**Kick-off: dial tyre pressure gauge with hose**

Car and motorcycle owners want to check tyres at home without crouching to read a scale at the wheel. We will make a hand-held dial gauge on a short hose, 200,000 a year.

**Use.** The user connects to the tyre valve, takes the gauge away and reads it at leisure. The reading must hold for at least a minute, until the user clears it. An overfilled tyre must be let down while connected, with one finger and no more than 12 N.

**Tyre valve.** Standard 8V1: 7.7 mm over the thread, bore about 5 mm, core pin up to 0.25 mm proud of the rim.

**Reading.** 0 to 100 psi, and kg/cm². Nothing below 5 psi need show. Marks for each psi, at least 0.6 mm apart, behind a window of at least 40 mm. Accuracy to ASME B40.100 Grade B: 2% of span in the middle half, 3% elsewhere.

**Size.** Head no more than 65 mm across and 30 mm thick. Laid straight, no longer than 280 mm, with at least 90 mm of free hose. Mass no more than 140 g.

**Abuse.** 125 psi without lasting change. 50 N sideways on the rigid part next to the hose. A 1 m drop on concrete. Garages and glove boxes from -20 to 50 °C, with sunlight, damp and traces of compressor oil in the air.

**Cost.** Factory cost below $5, packed.

**Means.** We are an instrument maker with machining, die casting, forging, presswork, wire and spring work, plastics and rubber moulding, soldering, welding, plating, painting and printing. Electronics, glass, tubing, hose, seals and fasteners come from regular suppliers.

---

**What the tyre and the user ask**

100 psi is 0.69 MPa and the proof pressure is 0.86 MPa. The gauge has to admit air, trap it, measure it and release it. Trapped air is a small volume, so every joint around it matters. The worst steady outside load is 50 N on the stem, which becomes a bending moment where the stem enters the head.

**Sensing without a pressurised case**

A diaphragm across a 40 mm window would carry 0.69 × 1,257 = 870 N, and the case would have to bear it. A spring-loaded piston of 8 mm gains only 0.7 N for 2 psi, about what its seal's friction may take. I choose a Bourdon tube: the pressure stays in the tube and the case can be thin.

The tube is phosphor bronze, 8 x 2 mm with a 0.2 mm wall, rolled to 235 degrees on a 16 mm radius. It reaches 22.1 mm from the dial's centre, inside a case of 24.2 mm inner radius. I estimate that it opens 5 degrees at 100 psi, to be tested. Driving the pointer directly would take 270 / 5 = 54 such tubes in series, or 35 turns of 8 mm tube. That cannot fit in 30 mm, so I gear it.

**From 5 degrees to 270**

A scale of 270 degrees puts the psi marks 15.3 × 0.0471 = 0.72 mm apart. A sector of a 140-tooth wheel on a 14-tooth pinion multiplies by ten, so the sector turns 27 degrees. The link's pin on the tube's end piece lies 26.7 mm from the point about which the tip swings, and moves 26.7 × 0.0873 = 2.33 mm. The sector's tail must then be 2.33 / 0.471 = 4.95 mm long. A loop in the tail can be bent to set it from 4 to 6 mm, which takes up variation in the tube's wall.

The teeth are module 0.2, which sets the shafts 15.4 mm apart. Module 0.25 would set them 19.25 mm apart and put the tail's eye into the case wall.

A bronze hairspring, 0.05 x 0.6 mm, loads the teeth and rivets one way. It is wound about 150 degrees at rest, and pressure winds it tighter. A pin stops the pointer 7 degrees up the scale, hiding the first 2.6 psi. At about 117 psi the sector meets a pillar.

**Where to trap the air**

A check valve in the chuck would trap the hose's air too, and bending the hose would disturb the reading. I put it in the stem, where only rigid passages and the tube lie behind it. Its O-ring seats on the adapter's drilled cone. The spring's 0.04 N on a 3.5 mm seat opens at 0.6 psi, and the pointer is set that much high.

The bleed valve sits between check valve and tube, so one button both clears the reading and lets the tyre down. Its O-ring closes with the pressure. The stroke is 1.3 mm.

**Pointing the button left**

A stem tightened on a shoulder would leave the button wherever the thread ended. This one has an M8 x 0.75 thread, no seating shoulder and a radial O-ring. It turns up to half a turn in or out until the button points left, and thread lock holds it. The O-ring then shifts 0.375 mm and stays in its bore.

**A stem that takes 50 N**

At the adapter's far end the load stands 40.7 mm from the stem's 7 mm neck. 50 × 40.7 / 33.1 gives 61 MPa, low for brass. The stem screws into a brass socket, 12 x 13.3 mm, which also carries tube, movement and dial. The socket's end lies in a close window of the case, open at the back. The wall bears loads to the sides and front, the floor's edge those to the back, and two M2.5 screws share the leverage.

**Head, lens and boot**

The case is aluminium, 1.2 mm thick, and weighs about 15 g. In steel it would weigh 43 g and bring the gauge to 144 g, over the limit. A polycarbonate lens snaps into three slots. A screwed bezel would add a piece and a thread, and so cost more. An EPDM boot, chosen for sunlight, stretches over the case, covers the lens's rim and takes knocks.

**Hose and chuck**

Head, stem and chuck take 114 mm, leaving 166 mm for hose. I use 134 mm, of which 108 mm is clear of the wire coils that squeeze its ends on the barbs. The chuck is pushed on by hand; a clip would add moving pieces and cost. At 100 psi the air can push back with up to 0.69 × 50 = 35 N. Its 8 mm mouth guides the valve. The washer's lip stands 0.4 mm above the depressor, so it seals before a core pin 0.25 mm proud is touched.

**Making 200,000**

- *Presswork:* case, dial, pointer, link, sector, plates and end piece. They are flat blanks, simple folds and one shallow draw. Pivot holes are drilled.
- *Cold heading from ductile C260 brass:* rivets, pillars, pins, hub, collet, poppet and depressor. Heads stay small; grooves and slots follow.
- *Turning:* stem, adapter, chuck, bleed housing and button from free-cutting C360, with thread reliefs and stock drill sizes. The arbor is C260. The pinion comes from drawn toothed wire, so its shafts lie below the tooth roots.
- *Socket:* sawn from C360 bar, then milled and drilled; its pocket has round ends for the cutter.
- *Moulding:* lens with draft and a gate hidden under the boot; boot and nitrile chuck washer with lips that strip off the core.
- *Wire:* hairspring, coil springs and hose coils.
- *Bought:* reinforced 5 x 10 mm hose rated 20 bar, nitrile O-rings for oily air, and M2.5 screws.

**Order of assembly**

1. Solder tube to socket and end piece to tube, wash and leak test.
2. Build the movement between its plates, screw it to the socket and rivet the link.
3. Lower the works into the case, slide the socket through the window and screw it fast.
4. Set the span at the loop, pin on the dial, and press on the pointer at a known pressure.
5. Snap in the lens and stretch on the boot.
6. Press the bleed valve into the stem, screw the stem in and lock it.
7. Fit washer and depressor in the chuck, push the hose on both barbs and screw on the coils.
8. Add check spring and poppet, and screw on the adapter with its hose. Test reading, hold, bleed and return.

**Check against the brief**

- Tyre valve: the fit is met, with an 8 mm mouth over 7.7 mm, a 2.6 mm depressor in the 5 mm bore, and a lip 0.4 mm ahead of it for a pin 0.25 mm proud. How far it opens the core is to be tested.
- Hold for a minute: to be tested.
- Bleed force: met by calculation. The spring gives 6.5 N at full stroke and air on the 1.8 mm pin at most 1.8 N, so 8.3 N of the 12 N allowed. Cracking the seal takes less: 3 N of spring and about 3.4 N of air on a 2.5 mm seat.
- Range and lowest reading: the pointer covers 2.6 to 100 psi and both scales have their ticks, but the dial pins' heads cover some of the kg/cm² ticks and the figures are missing, so this is missed until a full scale, clear of the pins, is printed.
- Spacing of the marks and window: met, 0.72 mm and 45 mm, for at least 0.6 and 40.
- Accuracy: to be tested. I expect up to 0.7 psi from friction and 0.4 psi from the linkage.
- Head: met, about 58 mm with its collar and 27 mm thick once the boot is stretched on, for at most 65 and 30.
- Length and free hose: met, 248 mm (at most 280) and 108 mm (at least 90).
- Mass: met, 116 g of 140 g.
- 125 psi: to be tested. The tube is the weakest wall, at an estimated 260 MPa.
- 50 N: the stem's neck passes at 61 MPa, as even annealed C360 yields only at about 125 MPa; the case and its screws are to be tested.
- Drop and climate: to be tested. Nitrile cracks in sunlight, so the hose needs a weatherproof cover, and the lens a UV-stable grade.
- Cost: not costed; pieces, labour and packing must be priced against the $5 before release. The snap-in lens, plain chuck and headed pins serve it.

**What I accept, and what stays open**

The dial's ticks are sunk and painted white with the rest, and it has no figures. That miss stays open until a full scale with figures, clear of the pins, is printed. The stem depends on thread lock, and the bleed housing on a press fit with sealant, its nickel masked there to keep the size. The case is not sealed: if the tube leaks, air escapes past the boot. Whether the lens stays on when a tube bursts on a tyre has to be tested.

design.py (build123d, millimetres) builds the pieces and their assembly, and ends with product, the parts list, where each made piece names the folder of its shop programs. Its other words: bodies: what moves as one, the first standing still; joins: how the copies of a body hold; joints: a tree, each at 0 in the pose drawn; holds_by: the pair that keeps a setting, or hand, or load; stops: copies that meet at the end of a range; loops: pins that close a linkage; couples: gears, screws, belts and cables; springs: their two ends; order: each copy with the way it comes from, and how far; show: about six seconds of the product at work; stands: false if it is held, hung or bolted down; tube: a soft hose that may be pinched shut; flexes: a piece that bends as the hinge; yearly: how many are made in a year; spec: the ratings, loads, sizes and flows of such a product; lead: screwed in along its way. Part 1 of 2:

FILE: design.py
"""Dial tyre pressure gauge, 0 to 100 psi, lying on its back. The pointer turns about the z axis."""
from math import acos, atan2, cos, degrees, pi, radians, sin, tan

from build123d import *


def polar(r, angle):
    return Vector(r * cos(radians(angle)), r * sin(radians(angle)))


# Boot, case and lens
HEAD_D, BOOT_D, WINDOW_D, BOOT_EDGE = 56, 53.5, 45, 2.5
RIB_PLACES, RIB_R = 19, 1.7  # the collar takes one place
RIB_FROM, RIB_L, SCREW_WINDOW = 1.5, 22, 6
COLLAR_W, COLLAR_Y = 16.4, 29
COLLAR_H, COLLAR_CORNER = 17.5, 1.5
BOOT_BACK, BOOT_LIP, LIP_PRESS = 2.5, 2, 0.6  # the lip presses on the lens
BOOT_BORE, COLLAR_GRIP = 49.8, 0.4  # under size, to grip; the boot is drawn as moulded, and is 1 mm wider when on
CASE_D, CASE_H, CASE_T, CASE_R = 50.8, 20.3, 1.2, 2.4
CASE_HOLE, SOCKET_PLAY, NOTCH_Y, TRIM = 2.9, 0.1, 20.5, 0.1  # trimming leaves the rim this much higher
LENS_D, LENS_T, LENS_DRAFT, SKIRT_H, SKIRT_T, LENS_PLAY = 49.6, 2, 0.05, 3, 1.4, 0.2
GATE_Y = LENS_D / 2 - 0.5  # a flat on the lens's rim, under the boot's lip, keeps the gate's vestige clear of the boot
HOOKS, HOOK_W, HOOK_T, HOOK_L, HOOK_SLIT = (0, 180, 270), 4, 1, 5.1, 1.2  # the lens snaps into three slots of the case
CATCH, CATCH_AT, CATCH_SLOT, CATCH_PLAY = 0.35, 3.9, (7, 1.8), 0.15
FLOOR_Z, RIM_Z = BOOT_BACK + CASE_T, BOOT_BACK + CASE_H + TRIM
SKIRT_R = CASE_D / 2 - CASE_T - LENS_PLAY / 2
CATCH_Z = CASE_H + TRIM - CATCH_AT - CATCH_SLOT[1] / 2 + CATCH_PLAY
BOOT_H = RIM_Z + LENS_T - LIP_PRESS + BOOT_LIP

# Socket: its square end lies in a close window of the case, which bears the stem's leverage
SOCKET_W, SOCKET_H, SOCKET_Y0, SOCKET_Y1 = 12, 13.3, 4.8, 26.8
FOOT_Y, FOOT_H = 10.3, 6.6  # the movement stands on the foot
POCKET_DEPTH, SOLDER_GAP, AIRWAY_D = 2, 0.1, 1
FIXING_X, DIAL_PIN_Y = 3.4, 11.8
SCREW_Y, SCREW_D, SCREW_DRILL, SCREW_L = 7.3, 2.5, 2.05, 4  # two holes, tapped through, take case and movement screws
AXIS_Z, DIAL_Z, FOOT_Z = FLOOR_Z + SOCKET_H / 2, FLOOR_Z + SOCKET_H, FLOOR_Z + FOOT_H
DIAL_PINS, SCREWS = ([(-FIXING_X, y), (FIXING_X, y)] for y in (DIAL_PIN_Y, SCREW_Y))
SLOT_X, SLOT_Z = SOCKET_W / 2 + SOCKET_PLAY, CASE_T + SOCKET_H + SOCKET_PLAY  # the case's window

# Dial and pointer
DIAL_D, DIAL_T, DIAL_BORE = 47.4, 0.5, 3
TICK_DEPTH = 0.15
FULL_PSI, SCALE_ANGLE, ZERO_ANGLE, PSI_PER_KG = 100, 270, 225, 14.22
PSI_R, KG_R, TICK_L, LONG_TICK_L, TICK_W, BOLD_TICK_W = 15.3, 13.9, 1, 1.7, 0.25, 0.5
REST_ANGLE = 218  # the stop pin holds the pointer just above zero
SWEEP = SCALE_ANGLE - (ZERO_ANGLE - REST_ANGLE)
POINTER_L, POINTER_TAIL, POINTER_BOSS, POINTER_T = 19.5, 11.2, 5.9, 0.4
TIP_W, BLADE_W, TAIL_W = 0.6, 2.2, 3
POINTER_Z = DIAL_Z + 2.7
HUB_D, DOME_D = 4.3, 2.9
TAPER, TAPER_L, HUB_FIT = 1 / 20, 2, 0.01  # the hub wedges on the spindle's smooth taper, and can be lifted and set again
HUB_HEAD, HUB_SHANK, DOME_H, DIAL_PIN_D, DIAL_PIN_L = 0.6, 2.2, 1.1, 1.5, 3.5
STOP_R, STOP_D, STOP_FOOT = 14.4, 1.1, 2.4
STOP_H, STOP_TENON = 3.1, 1.1
BLADE_TAPER = (BLADE_W - TIP_W) / 2 / POINTER_L
STOP_AT = Vector(STOP_R, BLADE_W / 2 - STOP_R * BLADE_TAPER + STOP_D / 2).rotate(Axis.Z, REST_ANGLE)

# Bourdon tube: it uncurls about the centroid of its arc
TUBE_W, TUBE_DEPTH, TUBE_WALL, TUBE_CORNER = 8, 2, 0.2, 0.95
TUBE_R, TUBE_ARC, TUBE_LEAD, TUBE_Y, TUBE_Z = 16, 235, 1, 15, AXIS_Z - 0.4
CAP_LAP = 2.5  # the tube's straight tip, which the end piece caps
UNCURL = 5  # degrees that it opens under 100 psi, against the hairspring
TUBE_ROOT = Vector(SOCKET_W / 2 - POCKET_DEPTH, TUBE_Y)
TUBE_CENTRE = TUBE_ROOT + Vector(TUBE_LEAD, -TUBE_R)
POLE = TUBE_CENTRE + polar(TUBE_R * sin(radians(TUBE_ARC / 2)) / radians(TUBE_ARC / 2), 90 - TUBE_ARC / 2)
TIP = Pos(TUBE_CENTRE + polar(TUBE_R, 90 - TUBE_ARC)) * Rot(0, 0, -TUBE_ARC) * Pos(CAP_LAP, 0)

# Movement: pivots, rivets and teeth run in instrument oil
MODULE, PINION_TEETH, SECTOR_TEETH, SHIFT, BACKLASH = 0.2, 14, 140, 0.2, 0.05
FAN_TEETH, SPARE_TEETH = 16, 2
TAIL, TAIL_LEAN = 4.95, 12  # bending the loop sets the tail from 4 to 6, and so the span; it leans to stand square to the link at half scale
SECTOR_SWING, OVER_PSI, STOP_ARM = 31, 116.6, 8  # over range, the sector meets a pillar with its teeth still in mesh
STRIP_T, PLATE_T, PLATE_GAP, PLATE_CORNER = 0.6, 0.8, 4.5, 1.5
PIVOT_D, PIVOT_HOLE, SHOULDER_D, SHOULDER_L, END_PLAY = 0.8, 0.85, 1.4, 0.4, 0.15
PINION_FACE, ARBOR_D, ARBOR_COLLAR = 2, 2, 3
PILLAR_D, PILLAR_TENON, PILLAR_GROOVE, ANCHOR_X = 3, 1.8, 2.4, 6  # the hairspring's hook is staked in the groove
EYE_D, SECTOR_HUB, SPOKE_W, LOOP_L, LOOP_W = 3.2, 4, 1.2, 3.5, 3.8
FOLD_R, CAP_FLOOR, EAR_REACH = 0.5, 0.2, 6.5
RIVET_HEAD, RIVET_SHOULDER, RIVET_TENON, RIVET_PLAY = 2.4, 1.5, 1, 0.1
HAIR_T, HAIR_W, HAIR_FROM, HAIR_STEP, HAIR_HALF_TURNS, HAIR_HOOK = 0.05, 0.6, 2.2, 0.2, 10, 270
COLLET_BORE, COLLET_FIT, COLLET_SEAT, COLLET_D, COLLET_FLANGE = 2, 0.03, 2.8, 3.6, 0.5
KNURL_FIT, TENON_PLAY, PEEN_H, PEEN_LAP = 0.1, 0.1, 0.3, 0.35
RATIO, FAN = SECTOR_TEETH / PINION_TEETH, [k * 360 / SECTOR_TEETH for k in (SPARE_TEETH - FAN_TEETH, SPARE_TEETH)]
FAN_R = MODULE * (SECTOR_TEETH / 2 + 1 - SHIFT)
ARBOR_AT = Vector(-MODULE * (PINION_TEETH + SECTOR_TEETH) / 2, 0)
PILLARS = [ARBOR_AT + Vector(STOP_ARM, SPOKE_W * (1 - STOP_ARM / FAN_R) + PILLAR_D / 2).rotate(Axis.Z, FAN[1] + SECTOR_SWING), Vector(ANCHOR_X, 0)]
BOTTOM_Z = FOOT_Z + PLATE_T
TOP_Z = BOTTOM_Z + PLATE_GAP
PINION_Z, SECTOR_Z = TOP_Z - END_PLAY - SHOULDER_L - PINION_FACE, TOP_Z - 1.7
HAIR_Z = PINION_Z - COLLET_FLANGE - HAIR_W / 2
GROOVE_Z = HAIR_Z - HAIR_W / 2 - BOTTOM_Z
LINK_Z = SECTOR_Z + STRIP_T + RIVET_PLAY
EAR_Z = LINK_Z + STRIP_T + RIVET_PLAY
CAP_W, CAP_H = TUBE_DEPTH + 2 * SOLDER_GAP, TUBE_W + 2 * SOLDER_GAP
CHEEK_L = CAP_LAP + CAP_FLOOR - FOLD_R
EAR_HOLE = CHEEK_L / 2 - CAP_LAP, EAR_REACH
TAIL_PIN, TIP_PIN = ARBOR_AT - polar(TAIL, TAIL_LEAN), (TIP * Pos(EAR_HOLE)).position
LINK_L, LINK_ANGLE = (TIP_PIN - TAIL_PIN).length, degrees(atan2(TIP_PIN.Y - TAIL_PIN.Y, TIP_PIN.X - TAIL_PIN.X))
HOOK_R = (PILLAR_GROOVE + HAIR_T) / 2
HAIR_TURNS = [(COLLET_SEAT + HAIR_T) / 2] * 2 + [HAIR_FROM + k * HAIR_STEP for k in range(HAIR_HALF_TURNS)] + [ANCHOR_X - HOOK_R]  # radii, each half turn
DIAL_HOLES = (DIAL_BORE, [(0, 0)]), (DIAL_PIN_D + 0.3, DIAL_PINS), (STOP_TENON + TENON_PLAY, [STOP_AT])
PLATE_Y = FOOT_Y - 0.2
PLATE_EDGE = [(-12, PLATE_Y), (-17.4, 1), (-17.4, -2.4), (8.6, -2.4), (8.6, 2.4)]
TOP_OUTLINE, BOTTOM_OUTLINE = PLATE_EDGE + [(-7.2, 3.5), (-7.2, PLATE_Y)], PLATE_EDGE + [(6, PLATE_Y)]

# Stem and check valve
STEM_D, SEAM_Y, ADAPTER_L, PORT_Y, EDGE = 8.3, 54, 11, 44, 0.2
THREAD_D, THREAD_PITCH, TAP_DRILL, THREAD_L, TAP_DEPTH, CHAMBER_L = 6, 0.75, 5.2, 6.4, 9, 10.2  # M6 x 0.75 in the adapter
NECK_D, NECK_L, GLAND_D, CORD, SQUEEZE = 5, 1.4, 6.6, 1, 0.15  # O-ring seats
ROOT_D, ROOT_DRILL, ROOT_L, ROOT_TAP, ROOT_CHAMBER = 8, 7.2, 5.8, 9.5, 10.7  # M8 x 0.75 in the socket
ROOT_NECK, ROOT_GLAND, ROOT_GLAND_L, LEAD_IN = 7, 8.6, 2.9, 0.5
ROOT_IN = 1.1  # no shoulder seats: the stem is turned half a turn in or out until the button points left, and locked
BORE_D, WELL_D, WELL_L = 2.5, 3.3, 5
POPPET_D, POPPET_H, POPPET_SLOT, NOSE_D, NOSE_L, LIFT = 4.4, 1.4, 0.7, 2.1, 2.4, 0.75
CHECK_SPRING = {"wire": 0.2, "outer": 3, "active_coils": 16, "free_length": 6.7, "fitted_length": WELL_L + LIFT}  # opens at 0.6 psi
BODY_Y = SOCKET_Y1 - ROOT_IN
BODY_L, SPIGOT_L, PORT_Z = SEAM_Y - BODY_Y, NECK_L + THREAD_L, PORT_Y - BODY_Y
POPPET_Y = SEAM_Y + SPIGOT_L + LIFT  # drawn holding full pressure; the spring alone only lays the O-ring on its seat

# Bleed valve, measured from the stem's axis
HOUSING_D, HOUSING_FOOT, HOUSING_FROM, HOUSING_TO = 7, 5.8, 3.3, 8.3
BUTTON_D, BUTTON_FLANGE, KNOB_D, BUTTON_L, STROKE = 7, 1.9, 4.9, 4.1, 1.3
PORT_D, PORT_FIT, PORT_REAMED, PORT_DRILL, PORT_FLOOR, SPOT_D = 4, 0.05, -1.5, 3.8, -2.7, 6.6
SEAT_AT, SEAT_D, GUIDE_D, CUP_D, CUP_AT, VENT_D, VENT_AT = 0.2, 3.2, 2.1, 3.2, 4, 1, 6
PIN_D, PIN_HEAD_D, PIN_HEAD_H, PIN_GRIP = 1.8, 2.9, 0.7, 2.8
GROOVE_D, GROOVE_L = 1.1, 1.1  # the groove's shoulder carries the O-ring off its seat against the pressure
CHECK_RING, BLEED_RING = 2, 1  # bores of the O-rings, stretched on the poppet's nose and in the pin's groove
BUTTON_AT = HOUSING_TO + STROKE
PIN_AT = SEAT_AT + (SEAT_D - BLEED_RING - CORD) / 2 - (CORD / 2 - SQUEEZE) / sin(radians(45)) - CORD / 2  # the O-ring lies in the seat's cone
BLEED_SPRING = {"wire": 0.4, "outer": 2.9, "active_coils": 6, "free_length": 6.7, "fitted_length": BUTTON_AT - CUP_AT}  # 3 to 7 N

# Hose and chuck
HOSE_D, HOSE_SWELL, HOSE_END, HOSE_BENDS = 10, 10.6, 11, [(27, 38), (43, 78), (99, 20.5)]  # bends: radius, angle
HOSE_BORE, BARB_D, BARB_ROOT, BARB_PITCH, BARB_LAND, BARBS = 5, 5.9, 5.2, 3.2, 0.8, 3
BARB_L = HOSE_END
COIL_WIRE, COIL_R, COIL_PITCH, COIL_TURNS, COIL_FROM = 1.3, 5.7, 1.4, 7, 2.4
CHUCK_D, CHUCK_L, KNURL_L = 9.2, 21, 10.5
KNURL_STARTS, KNURL_LEAD, KNURL_DEPTH, KNURL_ANGLE = 25, 50, 0.25, 110  # rolled with wheels of 1 mm pitch and 30 degrees
MOUTH_D, MOUTH_L = 8, 9  # takes an 8V1 (Schrader) tyre valve, 7.7 over its thread
WASHER_T, WASHER_SQUEEZE, LIP_T, LIP_ROOT, LIP_H, LIP_BORE = 1.5, 0.3, 0.8, 2.6, 4.9, 4.4
POST_HEAD, POST_HEAD_H, POST_D, POST_SHANK_L, POST_BORE, POST_SLOT = 4.4, 0.6, 3.2, 4, 1.2, 0.6
POST_TIP, POST_H = 2.6, LIP_H - 0.4  # the lip seals before the highest core pin (0.25 proud) is touched

UP, DOWN = ((Align.CENTER, Align.CENTER, z) for z in (Align.MIN, Align.MAX))

# Outlines (r, z) of the round pieces
BARB = [(BARB_ROOT / 2, 0), *[p for k in range(BARBS, 0, -1) for z in [BARB_L - k * BARB_PITCH]
                              for p in [(BARB_ROOT / 2, z - BARB_LAND), (BARB_ROOT / 2, z), (BARB_D / 2, z), (BARB_D / 2, z + EDGE)]], (HOSE_BORE / 2 - EDGE, BARB_L)]
ROOT, SPIGOT = ([(STEM_D / 2, -edge), (STEM_D / 2 - edge, 0), (neck / 2, 0), (neck / 2, NECK_L), (d / 2, NECK_L), (d / 2, NECK_L + length - 0.5), (neck / 2, NECK_L + length)]
                for d, neck, length, edge in ((ROOT_D, ROOT_NECK, ROOT_L, EDGE / 2), (THREAD_D, NECK_D, THREAD_L, EDGE)))
BODY = [(r, -z) for r, z in ROOT[::-1]] + [(r, BODY_L + z) for r, z in SPIGOT]
ADAPTER = [(STEM_D / 2 - EDGE, 0), (STEM_D / 2, EDGE), (STEM_D / 2, ADAPTER_L - EDGE), (STEM_D / 2 - EDGE, ADAPTER_L),
           *[(r, ADAPTER_L + z) for r, z in BARB]]
CHUCK = [(CHUCK_D / 2 - EDGE, -CHUCK_L), (CHUCK_D / 2, EDGE - CHUCK_L), (CHUCK_D / 2, -EDGE), (CHUCK_D / 2 - EDGE, 0), *BARB]
HOUSING = [(PORT_DRILL / 2, SEAT_AT), ((PORT_D + PORT_FIT) / 2, SEAT_AT + 0.4), ((PORT_D + PORT_FIT) / 2, HOUSING_FROM), (HOUSING_FOOT / 2, HOUSING_FROM),
           (HOUSING_D / 2, STEM_D / 2 + 0.5), (HOUSING_D / 2, HOUSING_TO - 0.7), (KNOB_D / 2, HOUSING_TO)]
BUTTON = [(BUTTON_D / 2 - EDGE, 0), (BUTTON_D / 2, EDGE), (BUTTON_D / 2, BUTTON_FLANGE - EDGE), (BUTTON_D / 2 - EDGE, BUTTON_FLANGE),
          (KNOB_D / 2, BUTTON_FLANGE), (KNOB_D / 2, BUTTON_L - 2 * EDGE), (KNOB_D / 2 - 2 * EDGE, BUTTON_L)]


def steps(start, *rows):
    """The outline (r, z) of a stepped pin, from rows of diameter and length."""
    points, z = [], start
    for d, length in rows:
        points += [(d / 2, z), (d / 2, z + length)]
        z += length
    return points


def peen(tenon):
    return tenon + 2 * PEEN_LAP, PEEN_H


def cone(z, fit=0):
    """The point (r, z) of the spindle's taper, which ends level with the hub's top."""
    return (PIVOT_D - fit - TAPER * (z - SPINDLE_TOP + TAPER_L)) / 2, z


PINION_D, SPINDLE_TOP = MODULE * (PINION_TEETH + 2 + 2 * SHIFT), POINTER_Z + POINTER_T + HUB_HEAD
PIVOT, SHOULDER = (PIVOT_D, PLATE_T + 0.3), (SHOULDER_D, SHOULDER_L)
PINION = steps(BOTTOM_Z + END_PLAY - PIVOT[1], PIVOT, SHOULDER, (COLLET_BORE + COLLET_FIT, PINION_Z - BOTTOM_Z - END_PLAY - SHOULDER_L),
               (PINION_D, PINION_FACE), SHOULDER, (PIVOT_D, SPINDLE_TOP - TAPER_L - TOP_Z + END_PLAY)) + [cone(SPINDLE_TOP)]
ARBOR = steps(BOTTOM_Z + END_PLAY - PIVOT[1], PIVOT, SHOULDER, (ARBOR_COLLAR, SECTOR_Z - BOTTOM_Z - END_PLAY - SHOULDER_L),
              (ARBOR_D, STRIP_T), peen(ARBOR_D), (SHOULDER_D, TOP_Z - END_PLAY - SECTOR_Z - STRIP_T - PEEN_H), PIVOT)
PILLAR = steps(-PLATE_T - PEEN_H, peen(PILLAR_TENON), (PILLAR_TENON, PLATE_T), (PILLAR_D, PLATE_GAP), (PILLAR_TENON, PLATE_T), peen(PILLAR_TENON))
COLLET = steps(-HAIR_W / 2 - PEEN_H, (COLLET_SEAT + PEEN_LAP, PEEN_H), (COLLET_SEAT, HAIR_W), (COLLET_D, COLLET_FLANGE))
RIVET = steps(-STRIP_T - PEEN_H, peen(RIVET_TENON), (RIVET_TENON, STRIP_T), (RIVET_SHOULDER, STRIP_T + 2 * RIVET_PLAY), (RIVET_HEAD, 0.45))
STOP_PIN = steps(-DIAL_T - PEEN_H, peen(STOP_TENON), (STOP_TENON, DIAL_T), (STOP_FOOT, 0.5), (STOP_D, STOP_H - 0.5))
HUB = steps(-PEEN_H, peen(HUB_SHANK), (HUB_SHANK, POINTER_T), (HUB_D, HUB_HEAD))
HUB_SEAT = [(r, z - POINTER_Z) for r, z in (cone(POINTER_Z - PEEN_H, HUB_FIT), cone(SPINDLE_TOP, HUB_FIT))]
BLEED_PIN = steps(PIN_AT - PIN_HEAD_H, (PIN_HEAD_D, PIN_HEAD_H), (GROOVE_D, GROOVE_L), (PIN_D, BUTTON_AT + PIN_GRIP - PIN_AT - GROOVE_L))
POPPET = steps(0, (POPPET_D, POPPET_H), (NOSE_D, NOSE_L))
POST = steps(-POST_SHANK_L, (BORE_D + KNURL_FIT, POST_SHANK_L), (POST_D, WASHER_T - WASHER_SQUEEZE), (POST_HEAD, POST_HEAD_H),
             (POST_TIP, POST_H - POST_HEAD_H - WASHER_T + WASHER_SQUEEZE))


def turn(outline):
    """The solid of revolution inside an outline (r, z)."""
    with BuildPart() as solid:
        with BuildSketch(Plane.XZ):
            Polygon(*dict.fromkeys([(0, outline[0][1]), *outline, (0, outline[-1][1])]), align=None)
        revolve()
    return solid.part


def point(d):
    """The height of a 118 degree drill's point."""
    return d / 2 / tan(radians(59))


def drilled(d, depth):
    """A drilled hole that runs from the origin along -z."""
    return turn([(d / 2, 0), (d / 2, -depth), (0, -depth - point(d))])


def port(d, tapped, drill, depth, gland, gland_l, lead_in):
    """A tapped port with a gland for its spigot's O-ring, from the origin along -z."""
    mouth = [(gland / 2 + lead_in, 0), (gland / 2, -lead_in), (gland / 2, -gland_l)]
    return turn([*mouth, (d / 2, -gland_l), (d / 2, -tapped)]) + drilled(drill, depth)


def tooth_gap(teeth, shift, backlash):
    """One gap of an involute wheel of 20 degrees, about +x."""
    pitch = MODULE * teeth / 2
    base, tip, root = pitch * cos(radians(20)), pitch + MODULE * (1.1 + shift), pitch - MODULE * (1.25 - shift)
    gap = MODULE * (pi / 2 - 2 * shift * tan(radians(20))) + backlash
    start = max(base, root)
    flank = [polar(r, degrees(gap / 2 / pitch + tan(lean) - lean - tan(radians(20)) + radians(20)))
             for r in (start, (start + tip) / 2, tip) for lean in [acos(base / r)]]
    with BuildSketch() as face:
        with BuildLine():
            ThreePointArc(*flank)
            Polyline(flank[-1], (tip + MODULE, 0))
            Polyline(*[flank[0]] * (base > root), flank[0] * (root / start), (root, 0))
            mirror(about=Plane.XZ)
        make_face()
    return face.sketch


def scales():
    """The vee grooves of two arcs and their ticks: psi outside, kg/cm2 in tenths inside. The stop pin hides the first two steps."""
    def vee(width):
        return Polygon((-width / 2, 0), (0, -TICK_DEPTH), (width / 2, 0), align=None)

    grooves = []
    for last, psi, radius, way in ((FULL_PSI, 1, PSI_R, 1), (70, PSI_PER_KG / 10, KG_R, -1)):
        step = SCALE_ANGLE * psi / FULL_PSI
        arc = revolve(Plane.XZ * Pos(radius - way * TICK_W * 0.6, 0) * vee(TICK_W), revolution_arc=(last - 2) * step)
        grooves.append(Rot(0, 0, ZERO_ANGLE - last * step) * arc)
        for k in range(2, last + 1):
            length = LONG_TICK_L if k % 5 == 0 or k == 2 else TICK_L
            width = BOLD_TICK_W if k % 10 == 0 or k == 2 else TICK_W
            grooves.append(Rot(0, 0, ZERO_ANGLE - k * step) * extrude(Plane.YZ.offset(radius) * vee(width), length, dir=(way, 0, 0)))
    return [Pos(0, 0, DIAL_T) * groove.solid() for groove in grooves]

def hose_path():
    with BuildLine() as path:
        at, heading = Vector(0, SEAM_Y + ADAPTER_L), 90
        at = Line(at, at + polar(HOSE_END, heading)) @ 1
        for radius, angle in HOSE_BENDS:
            at = CenterArc(at + polar(radius, heading + 90), radius, heading - 90, angle) @ 1
            heading += angle
        Line(at, at + polar(HOSE_END, heading))
    return Pos(0, 0, AXIS_Z) * path.wire()


STEM = Pos(0, 0, AXIS_Z) * Rot(-90, 0, 0)  # z along the stem
BLEED = Pos(0, PORT_Y, AXIS_Z) * Rot(0, -90, 0)  # z out of the side port
HOSE_ENDS = [STEM * Pos(0, 0, SEAM_Y + ADAPTER_L),
             Pos(hose_path() @ 1) * Rot(0, 0, sum(a for _, a in HOSE_BENDS)) * Rot(90, 0, 0)]  # z into the hose
SEAT = HOSE_ENDS[1] * Pos(0, 0, MOUTH_L - CHUCK_L) * Rot(180, 0, 0)  # z out of the chuck's mouth


def make_boot():
    with BuildPart() as boot:
        Cylinder(BOOT_D / 2, BOOT_H, align=UP)
        fillet(boot.edges().filter_by(GeomType.CIRCLE), BOOT_EDGE)
        with BuildPart(mode=Mode.PRIVATE) as rib:
            with Locations((0, 0, RIB_FROM)):
                Cylinder(RIB_R, RIB_L, align=UP)
            fillet(rib.edges().filter_by(GeomType.CIRCLE), RIB_R - 0.1)
        with Locations(*PolarLocations(HEAD_D / 2 - RIB_R, RIB_PLACES, 90).locations[1:]):
            add(rib.part)
        with BuildSketch(Plane(STEM).offset(COLLAR_Y)):
            RectangleRounded(COLLAR_W, COLLAR_H, COLLAR_CORNER)
        extrude(amount=WINDOW_D / 2 - COLLAR_Y)
        fillet(boot.faces().sort_by(Axis.Y)[-1].edges(), 0.5)
        with BuildSketch(Plane.XZ) as room:
            Polygon((0, BOOT_BACK), (BOOT_BORE / 2, BOOT_BACK), (BOOT_BORE / 2, BOOT_H - BOOT_LIP), (WINDOW_D / 2, BOOT_H - BOOT_LIP),
                    (WINDOW_D / 2, BOOT_H), (0, BOOT_H), align=None)
            fillet(room.vertices().group_by(Axis.Y)[0].sort_by(Axis.X)[-1], CASE_R + CASE_T)
        revolve(mode=Mode.SUBTRACT)
        fillet(boot.faces().sort_by(Axis.Z)[-1].inner_wires()[0].edges(), BOOT_LIP / 2)
        with Locations(STEM):
            Box(SOCKET_W - COLLAR_GRIP, SOCKET_H - COLLAR_GRIP, COLLAR_Y, align=UP, mode=Mode.SUBTRACT)
        with BuildSketch():  # window for the case screws' heads
            SlotCenterPoint((0, SCREW_Y), SCREWS[1], SCREW_WINDOW)
        extrude(amount=BOOT_BACK, mode=Mode.SUBTRACT)
    return boot.part


def cup(d, corner, floor, height):
    with BuildPart() as solid:
        with Locations((0, 0, floor)):
            Cylinder(d / 2, height - floor, align=UP)
        fillet(solid.edges().sort_by(Axis.Z)[0], corner)
    return solid.part


def make_case():
    with BuildPart() as case:
        add(cup(CASE_D, CASE_R + CASE_T, 0, CASE_H))
        add(cup(CASE_D - 2 * CASE_T, CASE_R, CASE_T, CASE_H), mode=Mode.SUBTRACT)
        with Locations(*SCREWS):
            Hole(CASE_HOLE / 2)
        with BuildSketch(Plane.XZ.offset(-NOTCH_Y)):
            RectangleRounded(2 * SLOT_X, 2 * SLOT_Z, 2 * SOCKET_PLAY)
        extrude(amount=-CASE_D, mode=Mode.SUBTRACT)
        for angle in HOOKS:
            with BuildSketch(Plane.YZ.rotated((0, 0, angle))):
                with Locations((0, CATCH_Z)):
                    SlotOverall(*CATCH_SLOT)
            extrude(amount=CASE_D, mode=Mode.SUBTRACT)
    return case.part


def hook_window():
    """The room over a hook's barb, open through the lens's flange."""
    with BuildPart() as room:
        with BuildSketch(Plane.XZ):
            Polygon((SKIRT_R - 0.1, -CATCH_AT), (SKIRT_R + 3, -CATCH_AT), (SKIRT_R + 3, LENS_T), (SKIRT_R - 0.2, LENS_T), align=None)
        extrude(amount=HOOK_W / 2 + 0.2, both=True)
    return room.part


def make_lens():
    barb, root, window = CASE_D / 2 - CASE_T + CATCH, SKIRT_R - HOOK_T - 0.25, hook_window()
    with BuildPart() as hook:
        with BuildSketch(Plane.XZ) as arm:
            Polygon((root - 1, 0), (root, 0), (SKIRT_R - HOOK_T - 0.1, -HOOK_L), (SKIRT_R - 0.2, -HOOK_L), (barb, -CATCH_AT - 0.2),
                    (barb, -CATCH_AT), (SKIRT_R, -CATCH_AT), (SKIRT_R, LENS_T / 2), align=None)
            fillet(arm.vertices().sort_by_distance((root, 0))[0], 0.5)
        extrude(amount=HOOK_W / 2, both=True)
    with BuildPart() as lens:
        with BuildSketch(Plane.XZ) as section:
            Polygon((0, 0), (SKIRT_R - SKIRT_T, 0), (SKIRT_R - SKIRT_T + 0.1, -SKIRT_H), (SKIRT_R - 0.3, -SKIRT_H), (SKIRT_R, 0.8 - SKIRT_H),
                    (SKIRT_R, 0), (LENS_D / 2, 0), (LENS_D / 2 - LENS_DRAFT, LENS_T), (0, LENS_T), align=None)
            fillet(section.vertices().sort_by_distance((SKIRT_R - SKIRT_T, 0))[0], 0.5)
        revolve()
        with BuildSketch(Plane.YZ):
            Polygon((GATE_Y, 0), (LENS_D, 0), (LENS_D, LENS_T), (GATE_Y - LENS_DRAFT, LENS_T), align=None)
        extrude(amount=LENS_D / 2, both=True, mode=Mode.SUBTRACT)
        with Locations(*[Rot(0, 0, angle) for angle in HOOKS]):
            with Locations((SKIRT_R, 0)):
                Box(6, HOOK_W + 2 * HOOK_SLIT, SKIRT_H, align=DOWN, mode=Mode.SUBTRACT)
            add(hook.part)
            add(window, mode=Mode.SUBTRACT)
    return lens.part


def make_socket():
    with BuildPart() as socket:
        with Locations((0, (SOCKET_Y0 + SOCKET_Y1) / 2, AXIS_Z)):
            Box(SOCKET_W, SOCKET_Y1 - SOCKET_Y0, SOCKET_H)
        with Locations((0, SOCKET_Y0, FOOT_Z)):
            Box(SOCKET_W, 2 * (FOOT_Y - SOCKET_Y0), SOCKET_H, align=UP, mode=Mode.SUBTRACT)
        side = Plane.YZ.offset(SOCKET_W / 2).shift_origin((SOCKET_W / 2, TUBE_Y, TUBE_Z))
        with BuildSketch(side):
            SlotOverall(CAP_H, CAP_W, rotation=90)
        extrude(amount=-POCKET_DEPTH, mode=Mode.SUBTRACT)
        with Locations(side):
            Hole(AIRWAY_D / 2, SOCKET_W / 2)
        with Locations(STEM * Pos(0, 0, SOCKET_Y1)):
            add(port(ROOT_D, ROOT_TAP, ROOT_DRILL, ROOT_CHAMBER, ROOT_GLAND, ROOT_GLAND_L, LEAD_IN) + drilled(ROOT_GLAND, ROOT_GLAND_L), mode=Mode.SUBTRACT)
        with Locations(*[(x, y, DIAL_Z) for x, y in DIAL_PINS]):
            add(drilled(DIAL_PIN_D, DIAL_PIN_L), mode=Mode.SUBTRACT)
        with Locations(*SCREWS):
            Hole(SCREW_D / 2)
    return socket.part


def make_bourdon_tube():
    with BuildPart() as tube:
        with BuildLine() as path:
            Line(TUBE_ROOT, TUBE_ROOT + Vector(TUBE_LEAD, 0))
            arc = CenterArc(TUBE_CENTRE, TUBE_R, 90, -TUBE_ARC)
            Line(arc @ 1, TIP.position)
        with BuildSketch(Plane(TUBE_ROOT, x_dir=(0, 1, 0), z_dir=(1, 0, 0))):
            RectangleRounded(TUBE_DEPTH, TUBE_W, TUBE_CORNER)
            offset(amount=-TUBE_WALL, mode=Mode.SUBTRACT)
        sweep(path=path.wire())
    return tube.part


def make_end_piece():
    """A folded cap over the tube's tip at x = 0: two cheeks lap the flats, two tabs the edges, and solder fills it. The outer cheek's ear carries the link."""
    floor, cheek, ear = CAP_FLOOR + STRIP_T / 2, (CAP_W + STRIP_T) / 2, EAR_Z + STRIP_T / 2
    with BuildPart() as end:
        for fold, inside, across in (((0, 0, 1), CAP_W, CAP_H), ((0, 1, 0), CAP_H, CAP_W)):
            with BuildSketch(Plane((0, 0, TUBE_Z), x_dir=(1, 0, 0), z_dir=fold)):
                with BuildLine():
                    side = (inside + STRIP_T) / 2
                    FilletPolyline((-CAP_LAP, side), (floor, side), (floor, -side), (-CAP_LAP, -side), radius=FOLD_R + STRIP_T / 2)
                trace(line_width=STRIP_T)
            extrude(amount=across / 2 - FOLD_R, both=True)
        with BuildSketch(Plane.YZ.offset(-CAP_LAP)):
            with BuildLine():
                FilletPolyline((cheek, TUBE_Z), (cheek, ear), (EAR_REACH, ear), radius=FOLD_R + STRIP_T / 2)
            trace(line_width=STRIP_T)
        extrude(amount=CHEEK_L, dir=(1, 0, 0))
        with Locations((*EAR_HOLE, ear)):
            Cylinder(EYE_D / 2, STRIP_T)
            Hole((RIVET_TENON + TENON_PLAY) / 2)
    return end.part


def make_link():
    with BuildPart() as link:
        with BuildSketch():
            SlotCenterPoint((LINK_L / 2, 0), (0, 0), EYE_D)
            with Locations((0, 0), (LINK_L, 0)):
                Circle((RIVET_SHOULDER + RIVET_PLAY) / 2, mode=Mode.SUBTRACT)
        extrude(amount=STRIP_T)
    return link.part


def sector_blank():
    """The sector before its teeth are cut: a fan, a hub, and a tail with the loop that sets the span."""
    with BuildSketch() as blank:
        with BuildLine():
            rim = CenterArc((0, 0), FAN_R, FAN[0], FAN[1] - FAN[0])
            Polyline(rim @ 1, polar(SPOKE_W, FAN[1] + 90), polar(SPOKE_W, FAN[0] - 90), rim @ 0)
        make_face()
        Circle(SECTOR_HUB / 2)
        with BuildLine():
            loop = (-TAIL, 0), (-TAIL, LOOP_L + LOOP_W / 2), (LOOP_W - TAIL, LOOP_L + LOOP_W / 2), (LOOP_W - TAIL, 0)
            FilletPolyline(*[Vector(at).rotate(Axis.Z, TAIL_LEAN) for at in loop], radius=LOOP_W / 2 - 0.1)
        trace(line_width=SPOKE_W)
        with Locations(TAIL_PIN - ARBOR_AT):
            Circle(EYE_D / 2)
    return blank.sketch


def make_sector():
    blank, gap = sector_blank(), tooth_gap(SECTOR_TEETH, -SHIFT, BACKLASH)
    with BuildPart() as sector:
        with BuildSketch():
            add(blank)
            with PolarLocations(0, FAN_TEETH + 1, FAN[0], FAN[1] - FAN[0], endpoint=True):
                add(gap, mode=Mode.SUBTRACT)
            Circle((ARBOR_D + TENON_PLAY) / 2, mode=Mode.SUBTRACT)
            with Locations(TAIL_PIN - ARBOR_AT):
                Circle((RIVET_TENON + TENON_PLAY) / 2, mode=Mode.SUBTRACT)
        extrude(amount=STRIP_T)
    return sector.part


def pinion_wire():
    gap = tooth_gap(PINION_TEETH, SHIFT, 0)
    with BuildSketch() as wire:
        Circle(PINION_D / 2)
        with PolarLocations(0, PINION_TEETH, 180 / PINION_TEETH):
            add(gap, mode=Mode.SUBTRACT)
    return wire.sketch


def make_pinion():
    wire = pinion_wire()
    with BuildPart() as pinion:
        add(turn(PINION))
        extrude(wire, SPINDLE_TOP, dir=(0, 0, 1), mode=Mode.INTERSECT)
    return pinion.part


def plate(outline, screws):
    with BuildPart() as piece:
        with BuildSketch() as face:
            Polygon(*outline, align=None)
            fillet(face.vertices(), PLATE_CORNER)
        extrude(amount=PLATE_T)
        for d, places in ((PIVOT_HOLE, [(0, 0), ARBOR_AT]), (PILLAR_TENON + TENON_PLAY, PILLARS), (SCREW_D + 0.2, screws)):
            if places:
                with Locations(*places):
                    Hole(d / 2)
    return piece.part


def make_top_plate():
    return plate(TOP_OUTLINE, [])


def make_bottom_plate():
    return plate(BOTTOM_OUTLINE, SCREWS)


def make_hairspring():
    """Half a turn on the collet, half turns that grow from it, and a hook in the pillar's groove."""
    with BuildPart() as spring:
        with BuildLine() as path:
            for k, (inner, outer) in enumerate(zip(HAIR_TURNS, HAIR_TURNS[1:])):
                CenterArc(polar((inner - outer) / 2, 180 * k), (inner + outer) / 2, 180 * k % 360, 180)
            CenterArc(PILLARS[1], HOOK_R, 180, -HAIR_HOOK)
        with BuildSketch(Plane.XZ):
            with Locations((HAIR_TURNS[0], 0)):
                Rectangle(HAIR_T, HAIR_W)
        sweep(path=path.wire())
    return spring.part


def make_collet():
    """Its rim is peened over the hairspring's first half turn."""
    with BuildPart() as collet:
        add(turn(COLLET))
        Hole(COLLET_BORE / 2)
    return collet.part


def make_dial():
    marks = scales()
    with BuildPart() as dial:
        with BuildSketch():
            Circle(DIAL_D / 2)
            for d, places in DIAL_HOLES:
                with Locations(*places):
                    Circle(d / 2, mode=Mode.SUBTRACT)
        extrude(amount=DIAL_T)
        add(marks, mode=Mode.SUBTRACT)
    return dial.part


def make_pointer():
    half = [(POINTER_L, TIP_W / 2), (0, BLADE_W / 2), (TAIL_W / 2 - POINTER_TAIL, TAIL_W / 2)]
    with BuildPart() as pointer:
        with BuildSketch():
            Polygon(*half, (-POINTER_TAIL, 0), *[(x, -y) for x, y in half[::-1]], align=None)
            Circle(POINTER_BOSS / 2)
            Circle((HUB_SHANK + TENON_PLAY) / 2, mode=Mode.SUBTRACT)
        extrude(amount=POINTER_T)
    return pointer.part


def make_hub():
    with BuildPart() as hub:
        add(turn(HUB))
        fillet(hub.edges().sort_by(Axis.Z)[-1], EDGE)
        add(turn(HUB_SEAT), mode=Mode.SUBTRACT)
    return hub.part


def make_dial_pin():
    with BuildPart() as pin:
        with BuildSketch(Plane.XZ):
            with BuildLine():
                r = (DIAL_PIN_D + KNURL_FIT) / 2
                Polyline((0, DOME_H), (0, -DIAL_PIN_L), (r - EDGE, -DIAL_PIN_L), (r, EDGE - DIAL_PIN_L), (r, 0), (DOME_D / 2, 0))
                TangentArc((0, DOME_H), (DOME_D / 2, 0), tangent=(1, 0))
            make_face()
        revolve()
    return pin.part


def make_stop_pin():
    return turn(STOP_PIN)


def make_arbor():
    return turn(ARBOR)


def grooved(outline):
    with BuildPart() as pillar:
        add(turn(outline))
        with Locations((0, 0, GROOVE_Z)):
            add(ring(PILLAR_D, PILLAR_GROOVE, HAIR_W), mode=Mode.SUBTRACT)
    return pillar.part


def make_pillar():
    return grooved(PILLAR)


def make_link_rivet():
    return turn(RIVET)


def make_bleed_pin():
    return turn(BLEED_PIN)


def make_valve_body():
    with BuildPart() as body:
        add(turn(BODY))
        Hole(BORE_D / 2)
        with Locations((0, 0, BODY_L + SPIGOT_L)):
            Hole(WELL_D / 2, WELL_L)
        with Locations(Pos(0, 0, PORT_Z) * Rot(0, -90, 0)):
            add(turn(steps(PORT_FLOOR, (PORT_DRILL, PORT_REAMED - PORT_FLOOR), (PORT_D, HOUSING_FROM - PORT_REAMED), (SPOT_D, 2))), mode=Mode.SUBTRACT)
    return body.part


def make_adapter():
    with BuildPart() as adapter:
        add(turn(ADAPTER))
        Hole(BORE_D / 2)
        with Locations(Rot(180, 0, 0)):
            add(port(THREAD_D, TAP_DEPTH, TAP_DRILL, CHAMBER_L, GLAND_D, NECK_L, EDGE), mode=Mode.SUBTRACT)  # the drill's cone is the check valve's seat
    return adapter.part


def make_poppet():
    """The nose guides it in the adapter's bore. Air passes round the head, and through its slot when it lies on the body."""
    with BuildPart() as poppet:
        add(turn(POPPET))
        Box(POPPET_D, POPPET_SLOT, POPPET_SLOT, align=UP, mode=Mode.SUBTRACT)
    return poppet.part

def make_bleed_housing():
    with BuildPart() as housing:
        add(turn(HOUSING))
        with Locations(Pos(0, 0, SEAT_AT) * Rot(180, 0, 0)):
            CounterSinkHole(GUIDE_D / 2, SEAT_D / 2, counter_sink_angle=90)
        with Locations((0, 0, HOUSING_TO)):
            Hole(CUP_D / 2, HOUSING_TO - CUP_AT)
        with Locations(Pos(0, 0, VENT_AT) * Rot(0, -90, 0)):  # vent toward the back
            Cylinder(VENT_D / 2, HOUSING_D, align=UP, mode=Mode.SUBTRACT)
    return housing.part


def make_button():
    with BuildPart() as button:
        add(turn(BUTTON))
        with Locations(Rot(180, 0, 0)):
            add(drilled(PIN_D - KNURL_FIT, PIN_GRIP), mode=Mode.SUBTRACT)
    return button.part


def make_chuck():
    """Right- and left-hand vee grooves cross to a diamond knurl."""
    with BuildPart() as groove:
        with BuildLine():
            Helix(KNURL_LEAD, KNURL_L + 1, CHUCK_D / 2, (0, 0, -KNURL_L))
        with BuildSketch(Plane.XZ):
            root, rise = CHUCK_D / 2 - KNURL_DEPTH, KNURL_DEPTH + 0.05
            Polygon((root, -KNURL_L), *[(root + rise, side * rise * tan(radians(KNURL_ANGLE / 2)) - KNURL_L) for side in (-1, 1)], align=None)
        sweep(is_frenet=True)
    with BuildPart() as chuck:
        add(turn(CHUCK))
        Hole(BORE_D / 2)
        with Locations(Pos(0, 0, -CHUCK_L) * Rot(180, 0, 0)):
            CounterSinkHole(MOUTH_D / 2, MOUTH_D / 2 + EDGE, MOUTH_L, 90)
        for hand in (groove.part, groove.part.mirror(Plane.XZ)):
            with PolarLocations(0, KNURL_STARTS):
                add(hand, mode=Mode.SUBTRACT)
    return chuck.part


def make_depressor():
    with BuildPart() as post:
        add(turn(POST))
        Hole(POST_BORE / 2)
        with Locations((0, 0, POST[-1][1])):
            Box(2 * POST_HEAD, POST_SLOT, POST_SLOT, align=DOWN, mode=Mode.SUBTRACT)
    return post.part


def ring(outer, bore, length):
    with BuildPart() as piece:
        Cylinder(outer / 2, length, align=UP)
        Hole(bore / 2)
    return piece.part


def make_chuck_washer():
    """Its lip leans in: the tyre valve's mouth meets it first and folds it flat, and the air presses it tight."""
    outer, inner = MOUTH_D / 2, MOUTH_D / 2 - LIP_T
    with BuildPart() as washer:
        with BuildSketch(Plane.XZ):
            Polygon((POST_D / 2, 0), (outer, 0), (outer, LIP_ROOT + LIP_T / 2), (LIP_BORE / 2 + LIP_T, LIP_H), (LIP_BORE / 2, LIP_H), (LIP_BORE / 2, LIP_H - LIP_T / 2),
                    (inner, LIP_ROOT), (inner, WASHER_T), (POST_D / 2, WASHER_T), align=None)
        revolve()
    return washer.part


def make_check_spring():
    return ring(CHECK_SPRING["outer"], CHECK_SPRING["outer"] - 2 * CHECK_SPRING["wire"], CHECK_SPRING["fitted_length"])


def make_bleed_spring():
    return ring(BLEED_SPRING["outer"], BLEED_SPRING["outer"] - 2 * BLEED_SPRING["wire"], BLEED_SPRING["fitted_length"])


def make_hose():
    path = hose_path()
    with BuildPart() as swell:  # the barbs widen its ends
        with BuildSketch(Plane.XZ):
            Polygon((HOSE_BORE / 2 + 1, 0), (HOSE_SWELL / 2 - EDGE, 0), (HOSE_SWELL / 2, EDGE), (HOSE_SWELL / 2, COIL_FROM),
                    (HOSE_D / 2 + EDGE, HOSE_END - 1), (HOSE_BORE / 2 + 1, HOSE_END - 1), align=None)
        revolve()
    with BuildPart() as hose:
        with BuildSketch(Plane(HOSE_ENDS[0])):
            Circle(HOSE_D / 2)
            Circle(HOSE_BORE / 2, mode=Mode.SUBTRACT)
        sweep(path=path)
        with Locations(*HOSE_ENDS):
            add(swell.part)
    return hose.part


def make_hose_coil():
    with BuildPart() as coil:
        with BuildLine():
            wire = Helix(COIL_PITCH, COIL_PITCH * COIL_TURNS, COIL_R)
        with BuildSketch(Plane(wire @ 0, z_dir=wire % 0)):
            Circle(COIL_WIRE / 2)
        sweep(is_frenet=True)
    return coil.part


def make_o_ring(bore):
    with BuildPart() as seal:
        Torus((bore + CORD) / 2, CORD / 2)
    return seal.part


def make_screw(d, head_h):
    """ISO 7045 pan head with a cross recess."""
    with BuildPart() as screw:
        Cylinder(d, head_h, align=UP)
        chamfer(screw.edges().sort_by(Axis.Z)[-1], 0.4 * d)
        Cylinder(d / 2, SCREW_L, align=DOWN)
        with Locations(*[Pos(0, 0, head_h) * Rot(0, 0, angle) for angle in (0, 90)]):
            Box(d, d / 5, head_h / 2, align=DOWN, mode=Mode.SUBTRACT)
    return screw.part


def xyz(place, z=0):
    """A point on a location's z axis, or a point of the plan at height z."""
    return list((place * Pos(0, 0, z)).position) if isinstance(place, Location) else [*list(place)[:2], z]


if __name__ == "__main__":
    dial_pin, pillar, rivet, coil = make_dial_pin(), make_pillar(), make_link_rivet(), make_hose_coil()
    screw = make_screw(SCREW_D, 2.1)
    assembly = Compound(children=[
        Location() * make_boot(),  # Boot-1
        Pos(0, 0, BOOT_BACK) * make_case(),  # Case-1
        Pos(0, 0, RIM_Z) * make_lens(),  # Lens-1
        *[Pos(x, y, BOOT_BACK) * Rot(180, 0, 0) * screw for x, y in SCREWS],  # Case screw
        Location() * make_socket(),  # Socket-1
        Pos(0, 0, TUBE_Z) * make_bourdon_tube(),  # Bourdon tube-1
        TIP * make_end_piece(),  # End piece-1
        Pos(xyz(TAIL_PIN, LINK_Z)) * Rot(0, 0, LINK_ANGLE) * make_link(),  # Link-1
        Pos(xyz(TAIL_PIN, SECTOR_Z + STRIP_T)) * rivet,  # Link rivet-1
        Pos(xyz(TIP_PIN, EAR_Z)) * Rot(180, 0, 0) * rivet,  # Link rivet-2
        Pos(xyz(ARBOR_AT, SECTOR_Z)) * make_sector(),  # Sector-1
        Pos(ARBOR_AT) * make_arbor(),  # Arbor-1
        Location() * make_pinion(),  # Pinion-1
        Pos(0, 0, HAIR_Z) * make_collet(),  # Collet-1
        Pos(0, 0, HAIR_Z) * make_hairspring(),  # Hairspring-1
        Pos(0, 0, TOP_Z) * make_top_plate(),  # Top plate-1
        Pos(0, 0, FOOT_Z) * make_bottom_plate(),  # Bottom plate-1
        *[Pos(xyz(at, BOTTOM_Z)) * pillar for at in PILLARS],  # Pillar
        *[Pos(x, y, BOTTOM_Z) * screw for x, y in SCREWS],  # Movement screw
        Pos(0, 0, DIAL_Z) * make_dial(),  # Dial-1
        *[Pos(x, y, DIAL_Z + DIAL_T) * dial_pin for x, y in DIAL_PINS],  # Dial pin
        Pos(xyz(STOP_AT, DIAL_Z + DIAL_T)) * make_stop_pin(),  # Stop pin-1
        Pos(0, 0, POINTER_Z) * Rot(0, 0, REST_ANGLE) * make_pointer(),  # Pointer-1
        Pos(0, 0, POINTER_Z) * make_hub(),  # Hub-1
        STEM * Pos(0, 0, BODY_Y) * make_valve_body(),  # Valve body-1
        STEM * Pos(0, 0, BODY_Y - NECK_L / 2) * make_o_ring(ROOT_NECK),  # Socket O-ring-1
        STEM * Pos(0, 0, SEAM_Y + NECK_L / 2) * make_o_ring(NECK_D),  # Stem O-ring-1
        STEM * Pos(0, 0, SEAM_Y) * make_adapter(),  # Adapter-1
        STEM * Pos(0, 0, POPPET_Y) * make_poppet(),  # Poppet-1
        STEM * Pos(0, 0, POPPET_Y + POPPET_H + CORD / 2) * make_o_ring(CHECK_RING),  # Check O-ring-1
        STEM * Pos(0, 0, SEAM_Y + SPIGOT_L - WELL_L) * make_check_spring(),  # Check spring-1
        BLEED * make_bleed_housing(),  # Bleed housing-1
        BLEED * make_bleed_pin(),  # Bleed pin-1
        BLEED * Pos(0, 0, PIN_AT + CORD / 2) * make_o_ring(BLEED_RING),  # Bleed O-ring-1
        BLEED * Pos(0, 0, CUP_AT) * make_bleed_spring(),  # Bleed spring-1
        BLEED * Pos(0, 0, BUTTON_AT) * make_button(),  # Button-1
        Location() * make_hose(),  # Hose-1
        *[end * Pos(0, 0, COIL_FROM) * coil for end in HOSE_ENDS],  # Hose coil
        HOSE_ENDS[1] * make_chuck(),  # Chuck-1
        SEAT * make_chuck_washer(),  # Chuck washer-1
        SEAT * make_depressor(),  # Depressor-1
    ])


def made(name, material, finish, **more):
    return {name: {"folder": name.lower().replace(" ", "_"), "material": material, "finish": finish, **more}}


def thread(male, d, pitch, start, end):
    return {"male": male, "d": d, "pitch": pitch, "from": start, "to": end}


def put(names, way, travel):
    return {"put": names.split(", "), "from": list(way), "travel": travel}


FRONT, BACK, TOP, BOTTOM, LEFT, RIGHT = (0, 0, 1), (0, 0, -1), (0, 1, 0), (0, -1, 0), (-1, 0, 0), (1, 0, 0)
MOUTH = SEAT.z_axis.direction
TIP_SWING = UNCURL * (OVER_PSI / FULL_PSI - (ZERO_ANGLE - REST_ANGLE) / SCALE_ANGLE)  # from the stop pin to the sector's stop
product = {
    "name": "Dial tyre pressure gauge with hose, 0 to 100 psi",
    "yearly": 200000,
    "pieces": {
        **made("Boot", "rubber EPDM", "black rubber"),
        **made("Case", "aluminium 5052-H32", "black paint"),
        **made("Lens", "PC", "clear"),
        **made("Socket", "brass C360", "brass", threads=[thread(False, ROOT_D, THREAD_PITCH, [0, SOCKET_Y1 - ROOT_GLAND_L, AXIS_Z], [0, SOCKET_Y1 - ROOT_TAP, AXIS_Z])]),
        **made("Bourdon tube", "phosphor bronze", "bronze", flexible=True),
        **made("End piece", "brass C260", "brass"),
        **made("Link", "brass C260", "brass"),
        **made("Link rivet", "brass C260", "brass", set=True),
        **made("Sector", "brass C260", "brass"),
        **made("Arbor", "brass C260", "brass", set=True),
        **made("Pinion", "brass C360", "brass"),
        **made("Hairspring", "phosphor bronze", "bronze", flexible=True),
        **made("Collet", "brass C260", "brass", set=True),
        **made("Top plate", "brass C260", "brass"),
        **made("Bottom plate", "brass C260", "brass"),
        **made("Pillar", "brass C260", "brass", set=True),
        **made("Dial", "aluminium 5052-H32", "white paint"),
        **made("Dial pin", "brass C260", "nickel"),
        **made("Stop pin", "brass C260", "nickel", set=True),
        **made("Pointer", "aluminium 5052-H32", "black paint"),
        **made("Hub", "brass C260", "nickel", set=True),
        **made("Valve body", "brass C360", "chrome", threads=[
            thread(True, ROOT_D, THREAD_PITCH, [0, 0, -NECK_L], [0, 0, -NECK_L - ROOT_L]),
            thread(True, THREAD_D, THREAD_PITCH, [0, 0, BODY_L + NECK_L], [0, 0, BODY_L + SPIGOT_L])]),
        **made("Adapter", "brass C360", "chrome", threads=[thread(False, THREAD_D, THREAD_PITCH, [0, 0, NECK_L], [0, 0, TAP_DEPTH])]),
        **made("Poppet", "brass C260", "brass"),
        **made("Check spring", "stainless steel 304", "stainless steel"),
        **made("Bleed housing", "brass C360", "nickel"),
        **made("Bleed pin", "brass C260", "brass"),
        **made("Bleed spring", "spring steel", "copper"),
        **made("Button", "brass C360", "nickel"),
        **made("Hose coil", "spring steel", "black paint"),
        **made("Chuck", "brass C360", "brass"),
        **made("Chuck washer", "rubber NBR", "black rubber"),
        **made("Depressor", "brass C260", "brass"),
        "Hose": {"bought": "reinforced air hose 5 x 10, 20 bar", "material": "rubber NBR", "finish": "black rubber", "tube": HOSE_D},
        "Case screw": {"bought": "ISO7045 M2.5x4"},
        "Movement screw": {"bought": "ISO7045 M2.5x4"},
        "Socket O-ring": {"bought": "ORING 7x1", "material": "rubber NBR"},
        "Stem O-ring": {"bought": "ORING 5x1", "material": "rubber NBR"},
        "Check O-ring": {"bought": "ORING 2x1", "material": "rubber NBR"},
        "Bleed O-ring": {"bought": "ORING 1x1", "material": "rubber NBR"},
    },
    "bodies": {
        "frame": ["Socket-1"],
        "tip": ["End piece-1", "Link rivet-2"],
        "link": ["Link-1"],
        "sector": ["Sector-1", "Arbor-1", "Link rivet-1"],
        "pointer": ["Pinion-1", "Collet-1", "Hub-1", "Pointer-1"],
        "poppet": ["Poppet-1", "Check O-ring-1"],
        "button": ["Button-1", "Bleed pin-1", "Bleed O-ring-1"],
    },
    "joins": [
        ["Bourdon tube-1", "Socket-1", "solder"], ["Bourdon tube-1", "End piece-1", "solder"],  # soft solder, lapped at both ends
        ["Pillar-2", "Hairspring-1", "stake"],  # its inner end is staked in the collet, which turns with the pointer
        ["Collet-1", "Pinion-1", "press"], ["Hub-1", "Pinion-1", "press"], ["Lens-1", "Case-1", "snap"],
        ["Link rivet-1", "Sector-1", "stake"], ["Link rivet-2", "End piece-1", "stake"], ["Arbor-1", "Sector-1", "stake"],
        *[[f"Pillar-{k}", f"{side} plate-1", "stake"] for k in (1, 2) for side in ("Top", "Bottom")],
        ["Stop pin-1", "Dial-1", "stake"], ["Hub-1", "Pointer-1", "stake"],
        ["Dial pin-1", "Socket-1", "press"], ["Dial pin-2", "Socket-1", "press"],  # knurled
        ["Button-1", "Bleed pin-1", "press"], ["Depressor-1", "Chuck-1", "press"],  # knurled
        ["Bleed housing-1", "Valve body-1", "press"],  # in a reamed hole, with anaerobic sealant too
        ["Valve body-1", "Socket-1", "glue"], ["Adapter-1", "Valve body-1", "glue"],  # screwed in; the glue is thread lock
        *[[f"{kind} screw-{k}", "Socket-1", "glue"] for kind in ("Case", "Movement") for k in (1, 2)],  # thread lock too
        ["Boot-1", "Case-1", "press"], ["Check O-ring-1", "Poppet-1", "press"], ["Bleed O-ring-1", "Bleed pin-1", "press"],  # stretched on
        ["Hose-1", "Adapter-1", "press"], ["Hose-1", "Chuck-1", "press"],  # stretched over barbs
        ["Hose coil-1", "Hose-1", "clamp"], ["Hose coil-2", "Hose-1", "clamp"],  # screwed on over the barbs, they squeeze the wall by 8%
    ],
    "joints": [
        {"name": "pressure", "type": "hinge", "on": "frame", "moves": "tip", "at": xyz(POLE, TUBE_Z), "axis": FRONT, "range": [0, TIP_SWING],
         "flexes": "Bourdon tube-1", "holds_by": "load"},  # no pin: the whole tube bends, and its tip swings about this point
        {"name": "link", "type": "hinge", "on": "tip", "moves": "link", "at": xyz(TIP_PIN, LINK_Z), "axis": BACK, "range": [0, 6.9]},
        {"name": "sector", "type": "hinge", "on": "frame", "moves": "sector", "at": xyz(ARBOR_AT, SECTOR_Z), "axis": FRONT, "range": [0, SECTOR_SWING]},
        {"name": "pointer", "type": "hinge", "on": "frame", "moves": "pointer", "at": [0, 0, SECTOR_Z], "axis": BACK, "range": [0, RATIO * SECTOR_SWING]},
        {"name": "check", "type": "slide", "on": "frame", "moves": "poppet", "at": xyz(STEM, POPPET_Y), "axis": BOTTOM, "range": [0, LIFT], "holds_by": "load"},
        {"name": "bleed", "type": "slide", "on": "frame", "moves": "button", "at": xyz(BLEED, BUTTON_AT), "axis": RIGHT, "range": [0, STROKE]},
    ],
    "loops": [{"between": ["link", "sector"], "at": xyz(TAIL_PIN, LINK_Z), "axis": FRONT}],
    "couples": [{"follows": "pointer", "drive": "sector", "ratio": RATIO, "between": ["Pinion-1", "Sector-1"]}],
    "stops": [
        {"joint": "pointer", "at": 0, "between": ["Pointer-1", "Stop pin-1"]},
        {"joint": "pressure", "at": TIP_SWING, "between": ["Sector-1", "Pillar-1"]},
        {"joint": "check", "at": 0, "between": ["Check O-ring-1", "Adapter-1"]},
        {"joint": "check", "at": LIFT, "between": ["Poppet-1", "Valve body-1"]},
        {"joint": "bleed", "at": 0, "between": ["Bleed O-ring-1", "Bleed housing-1"]},
        {"joint": "bleed", "at": STROKE, "between": ["Button-1", "Bleed housing-1"]},
    ],
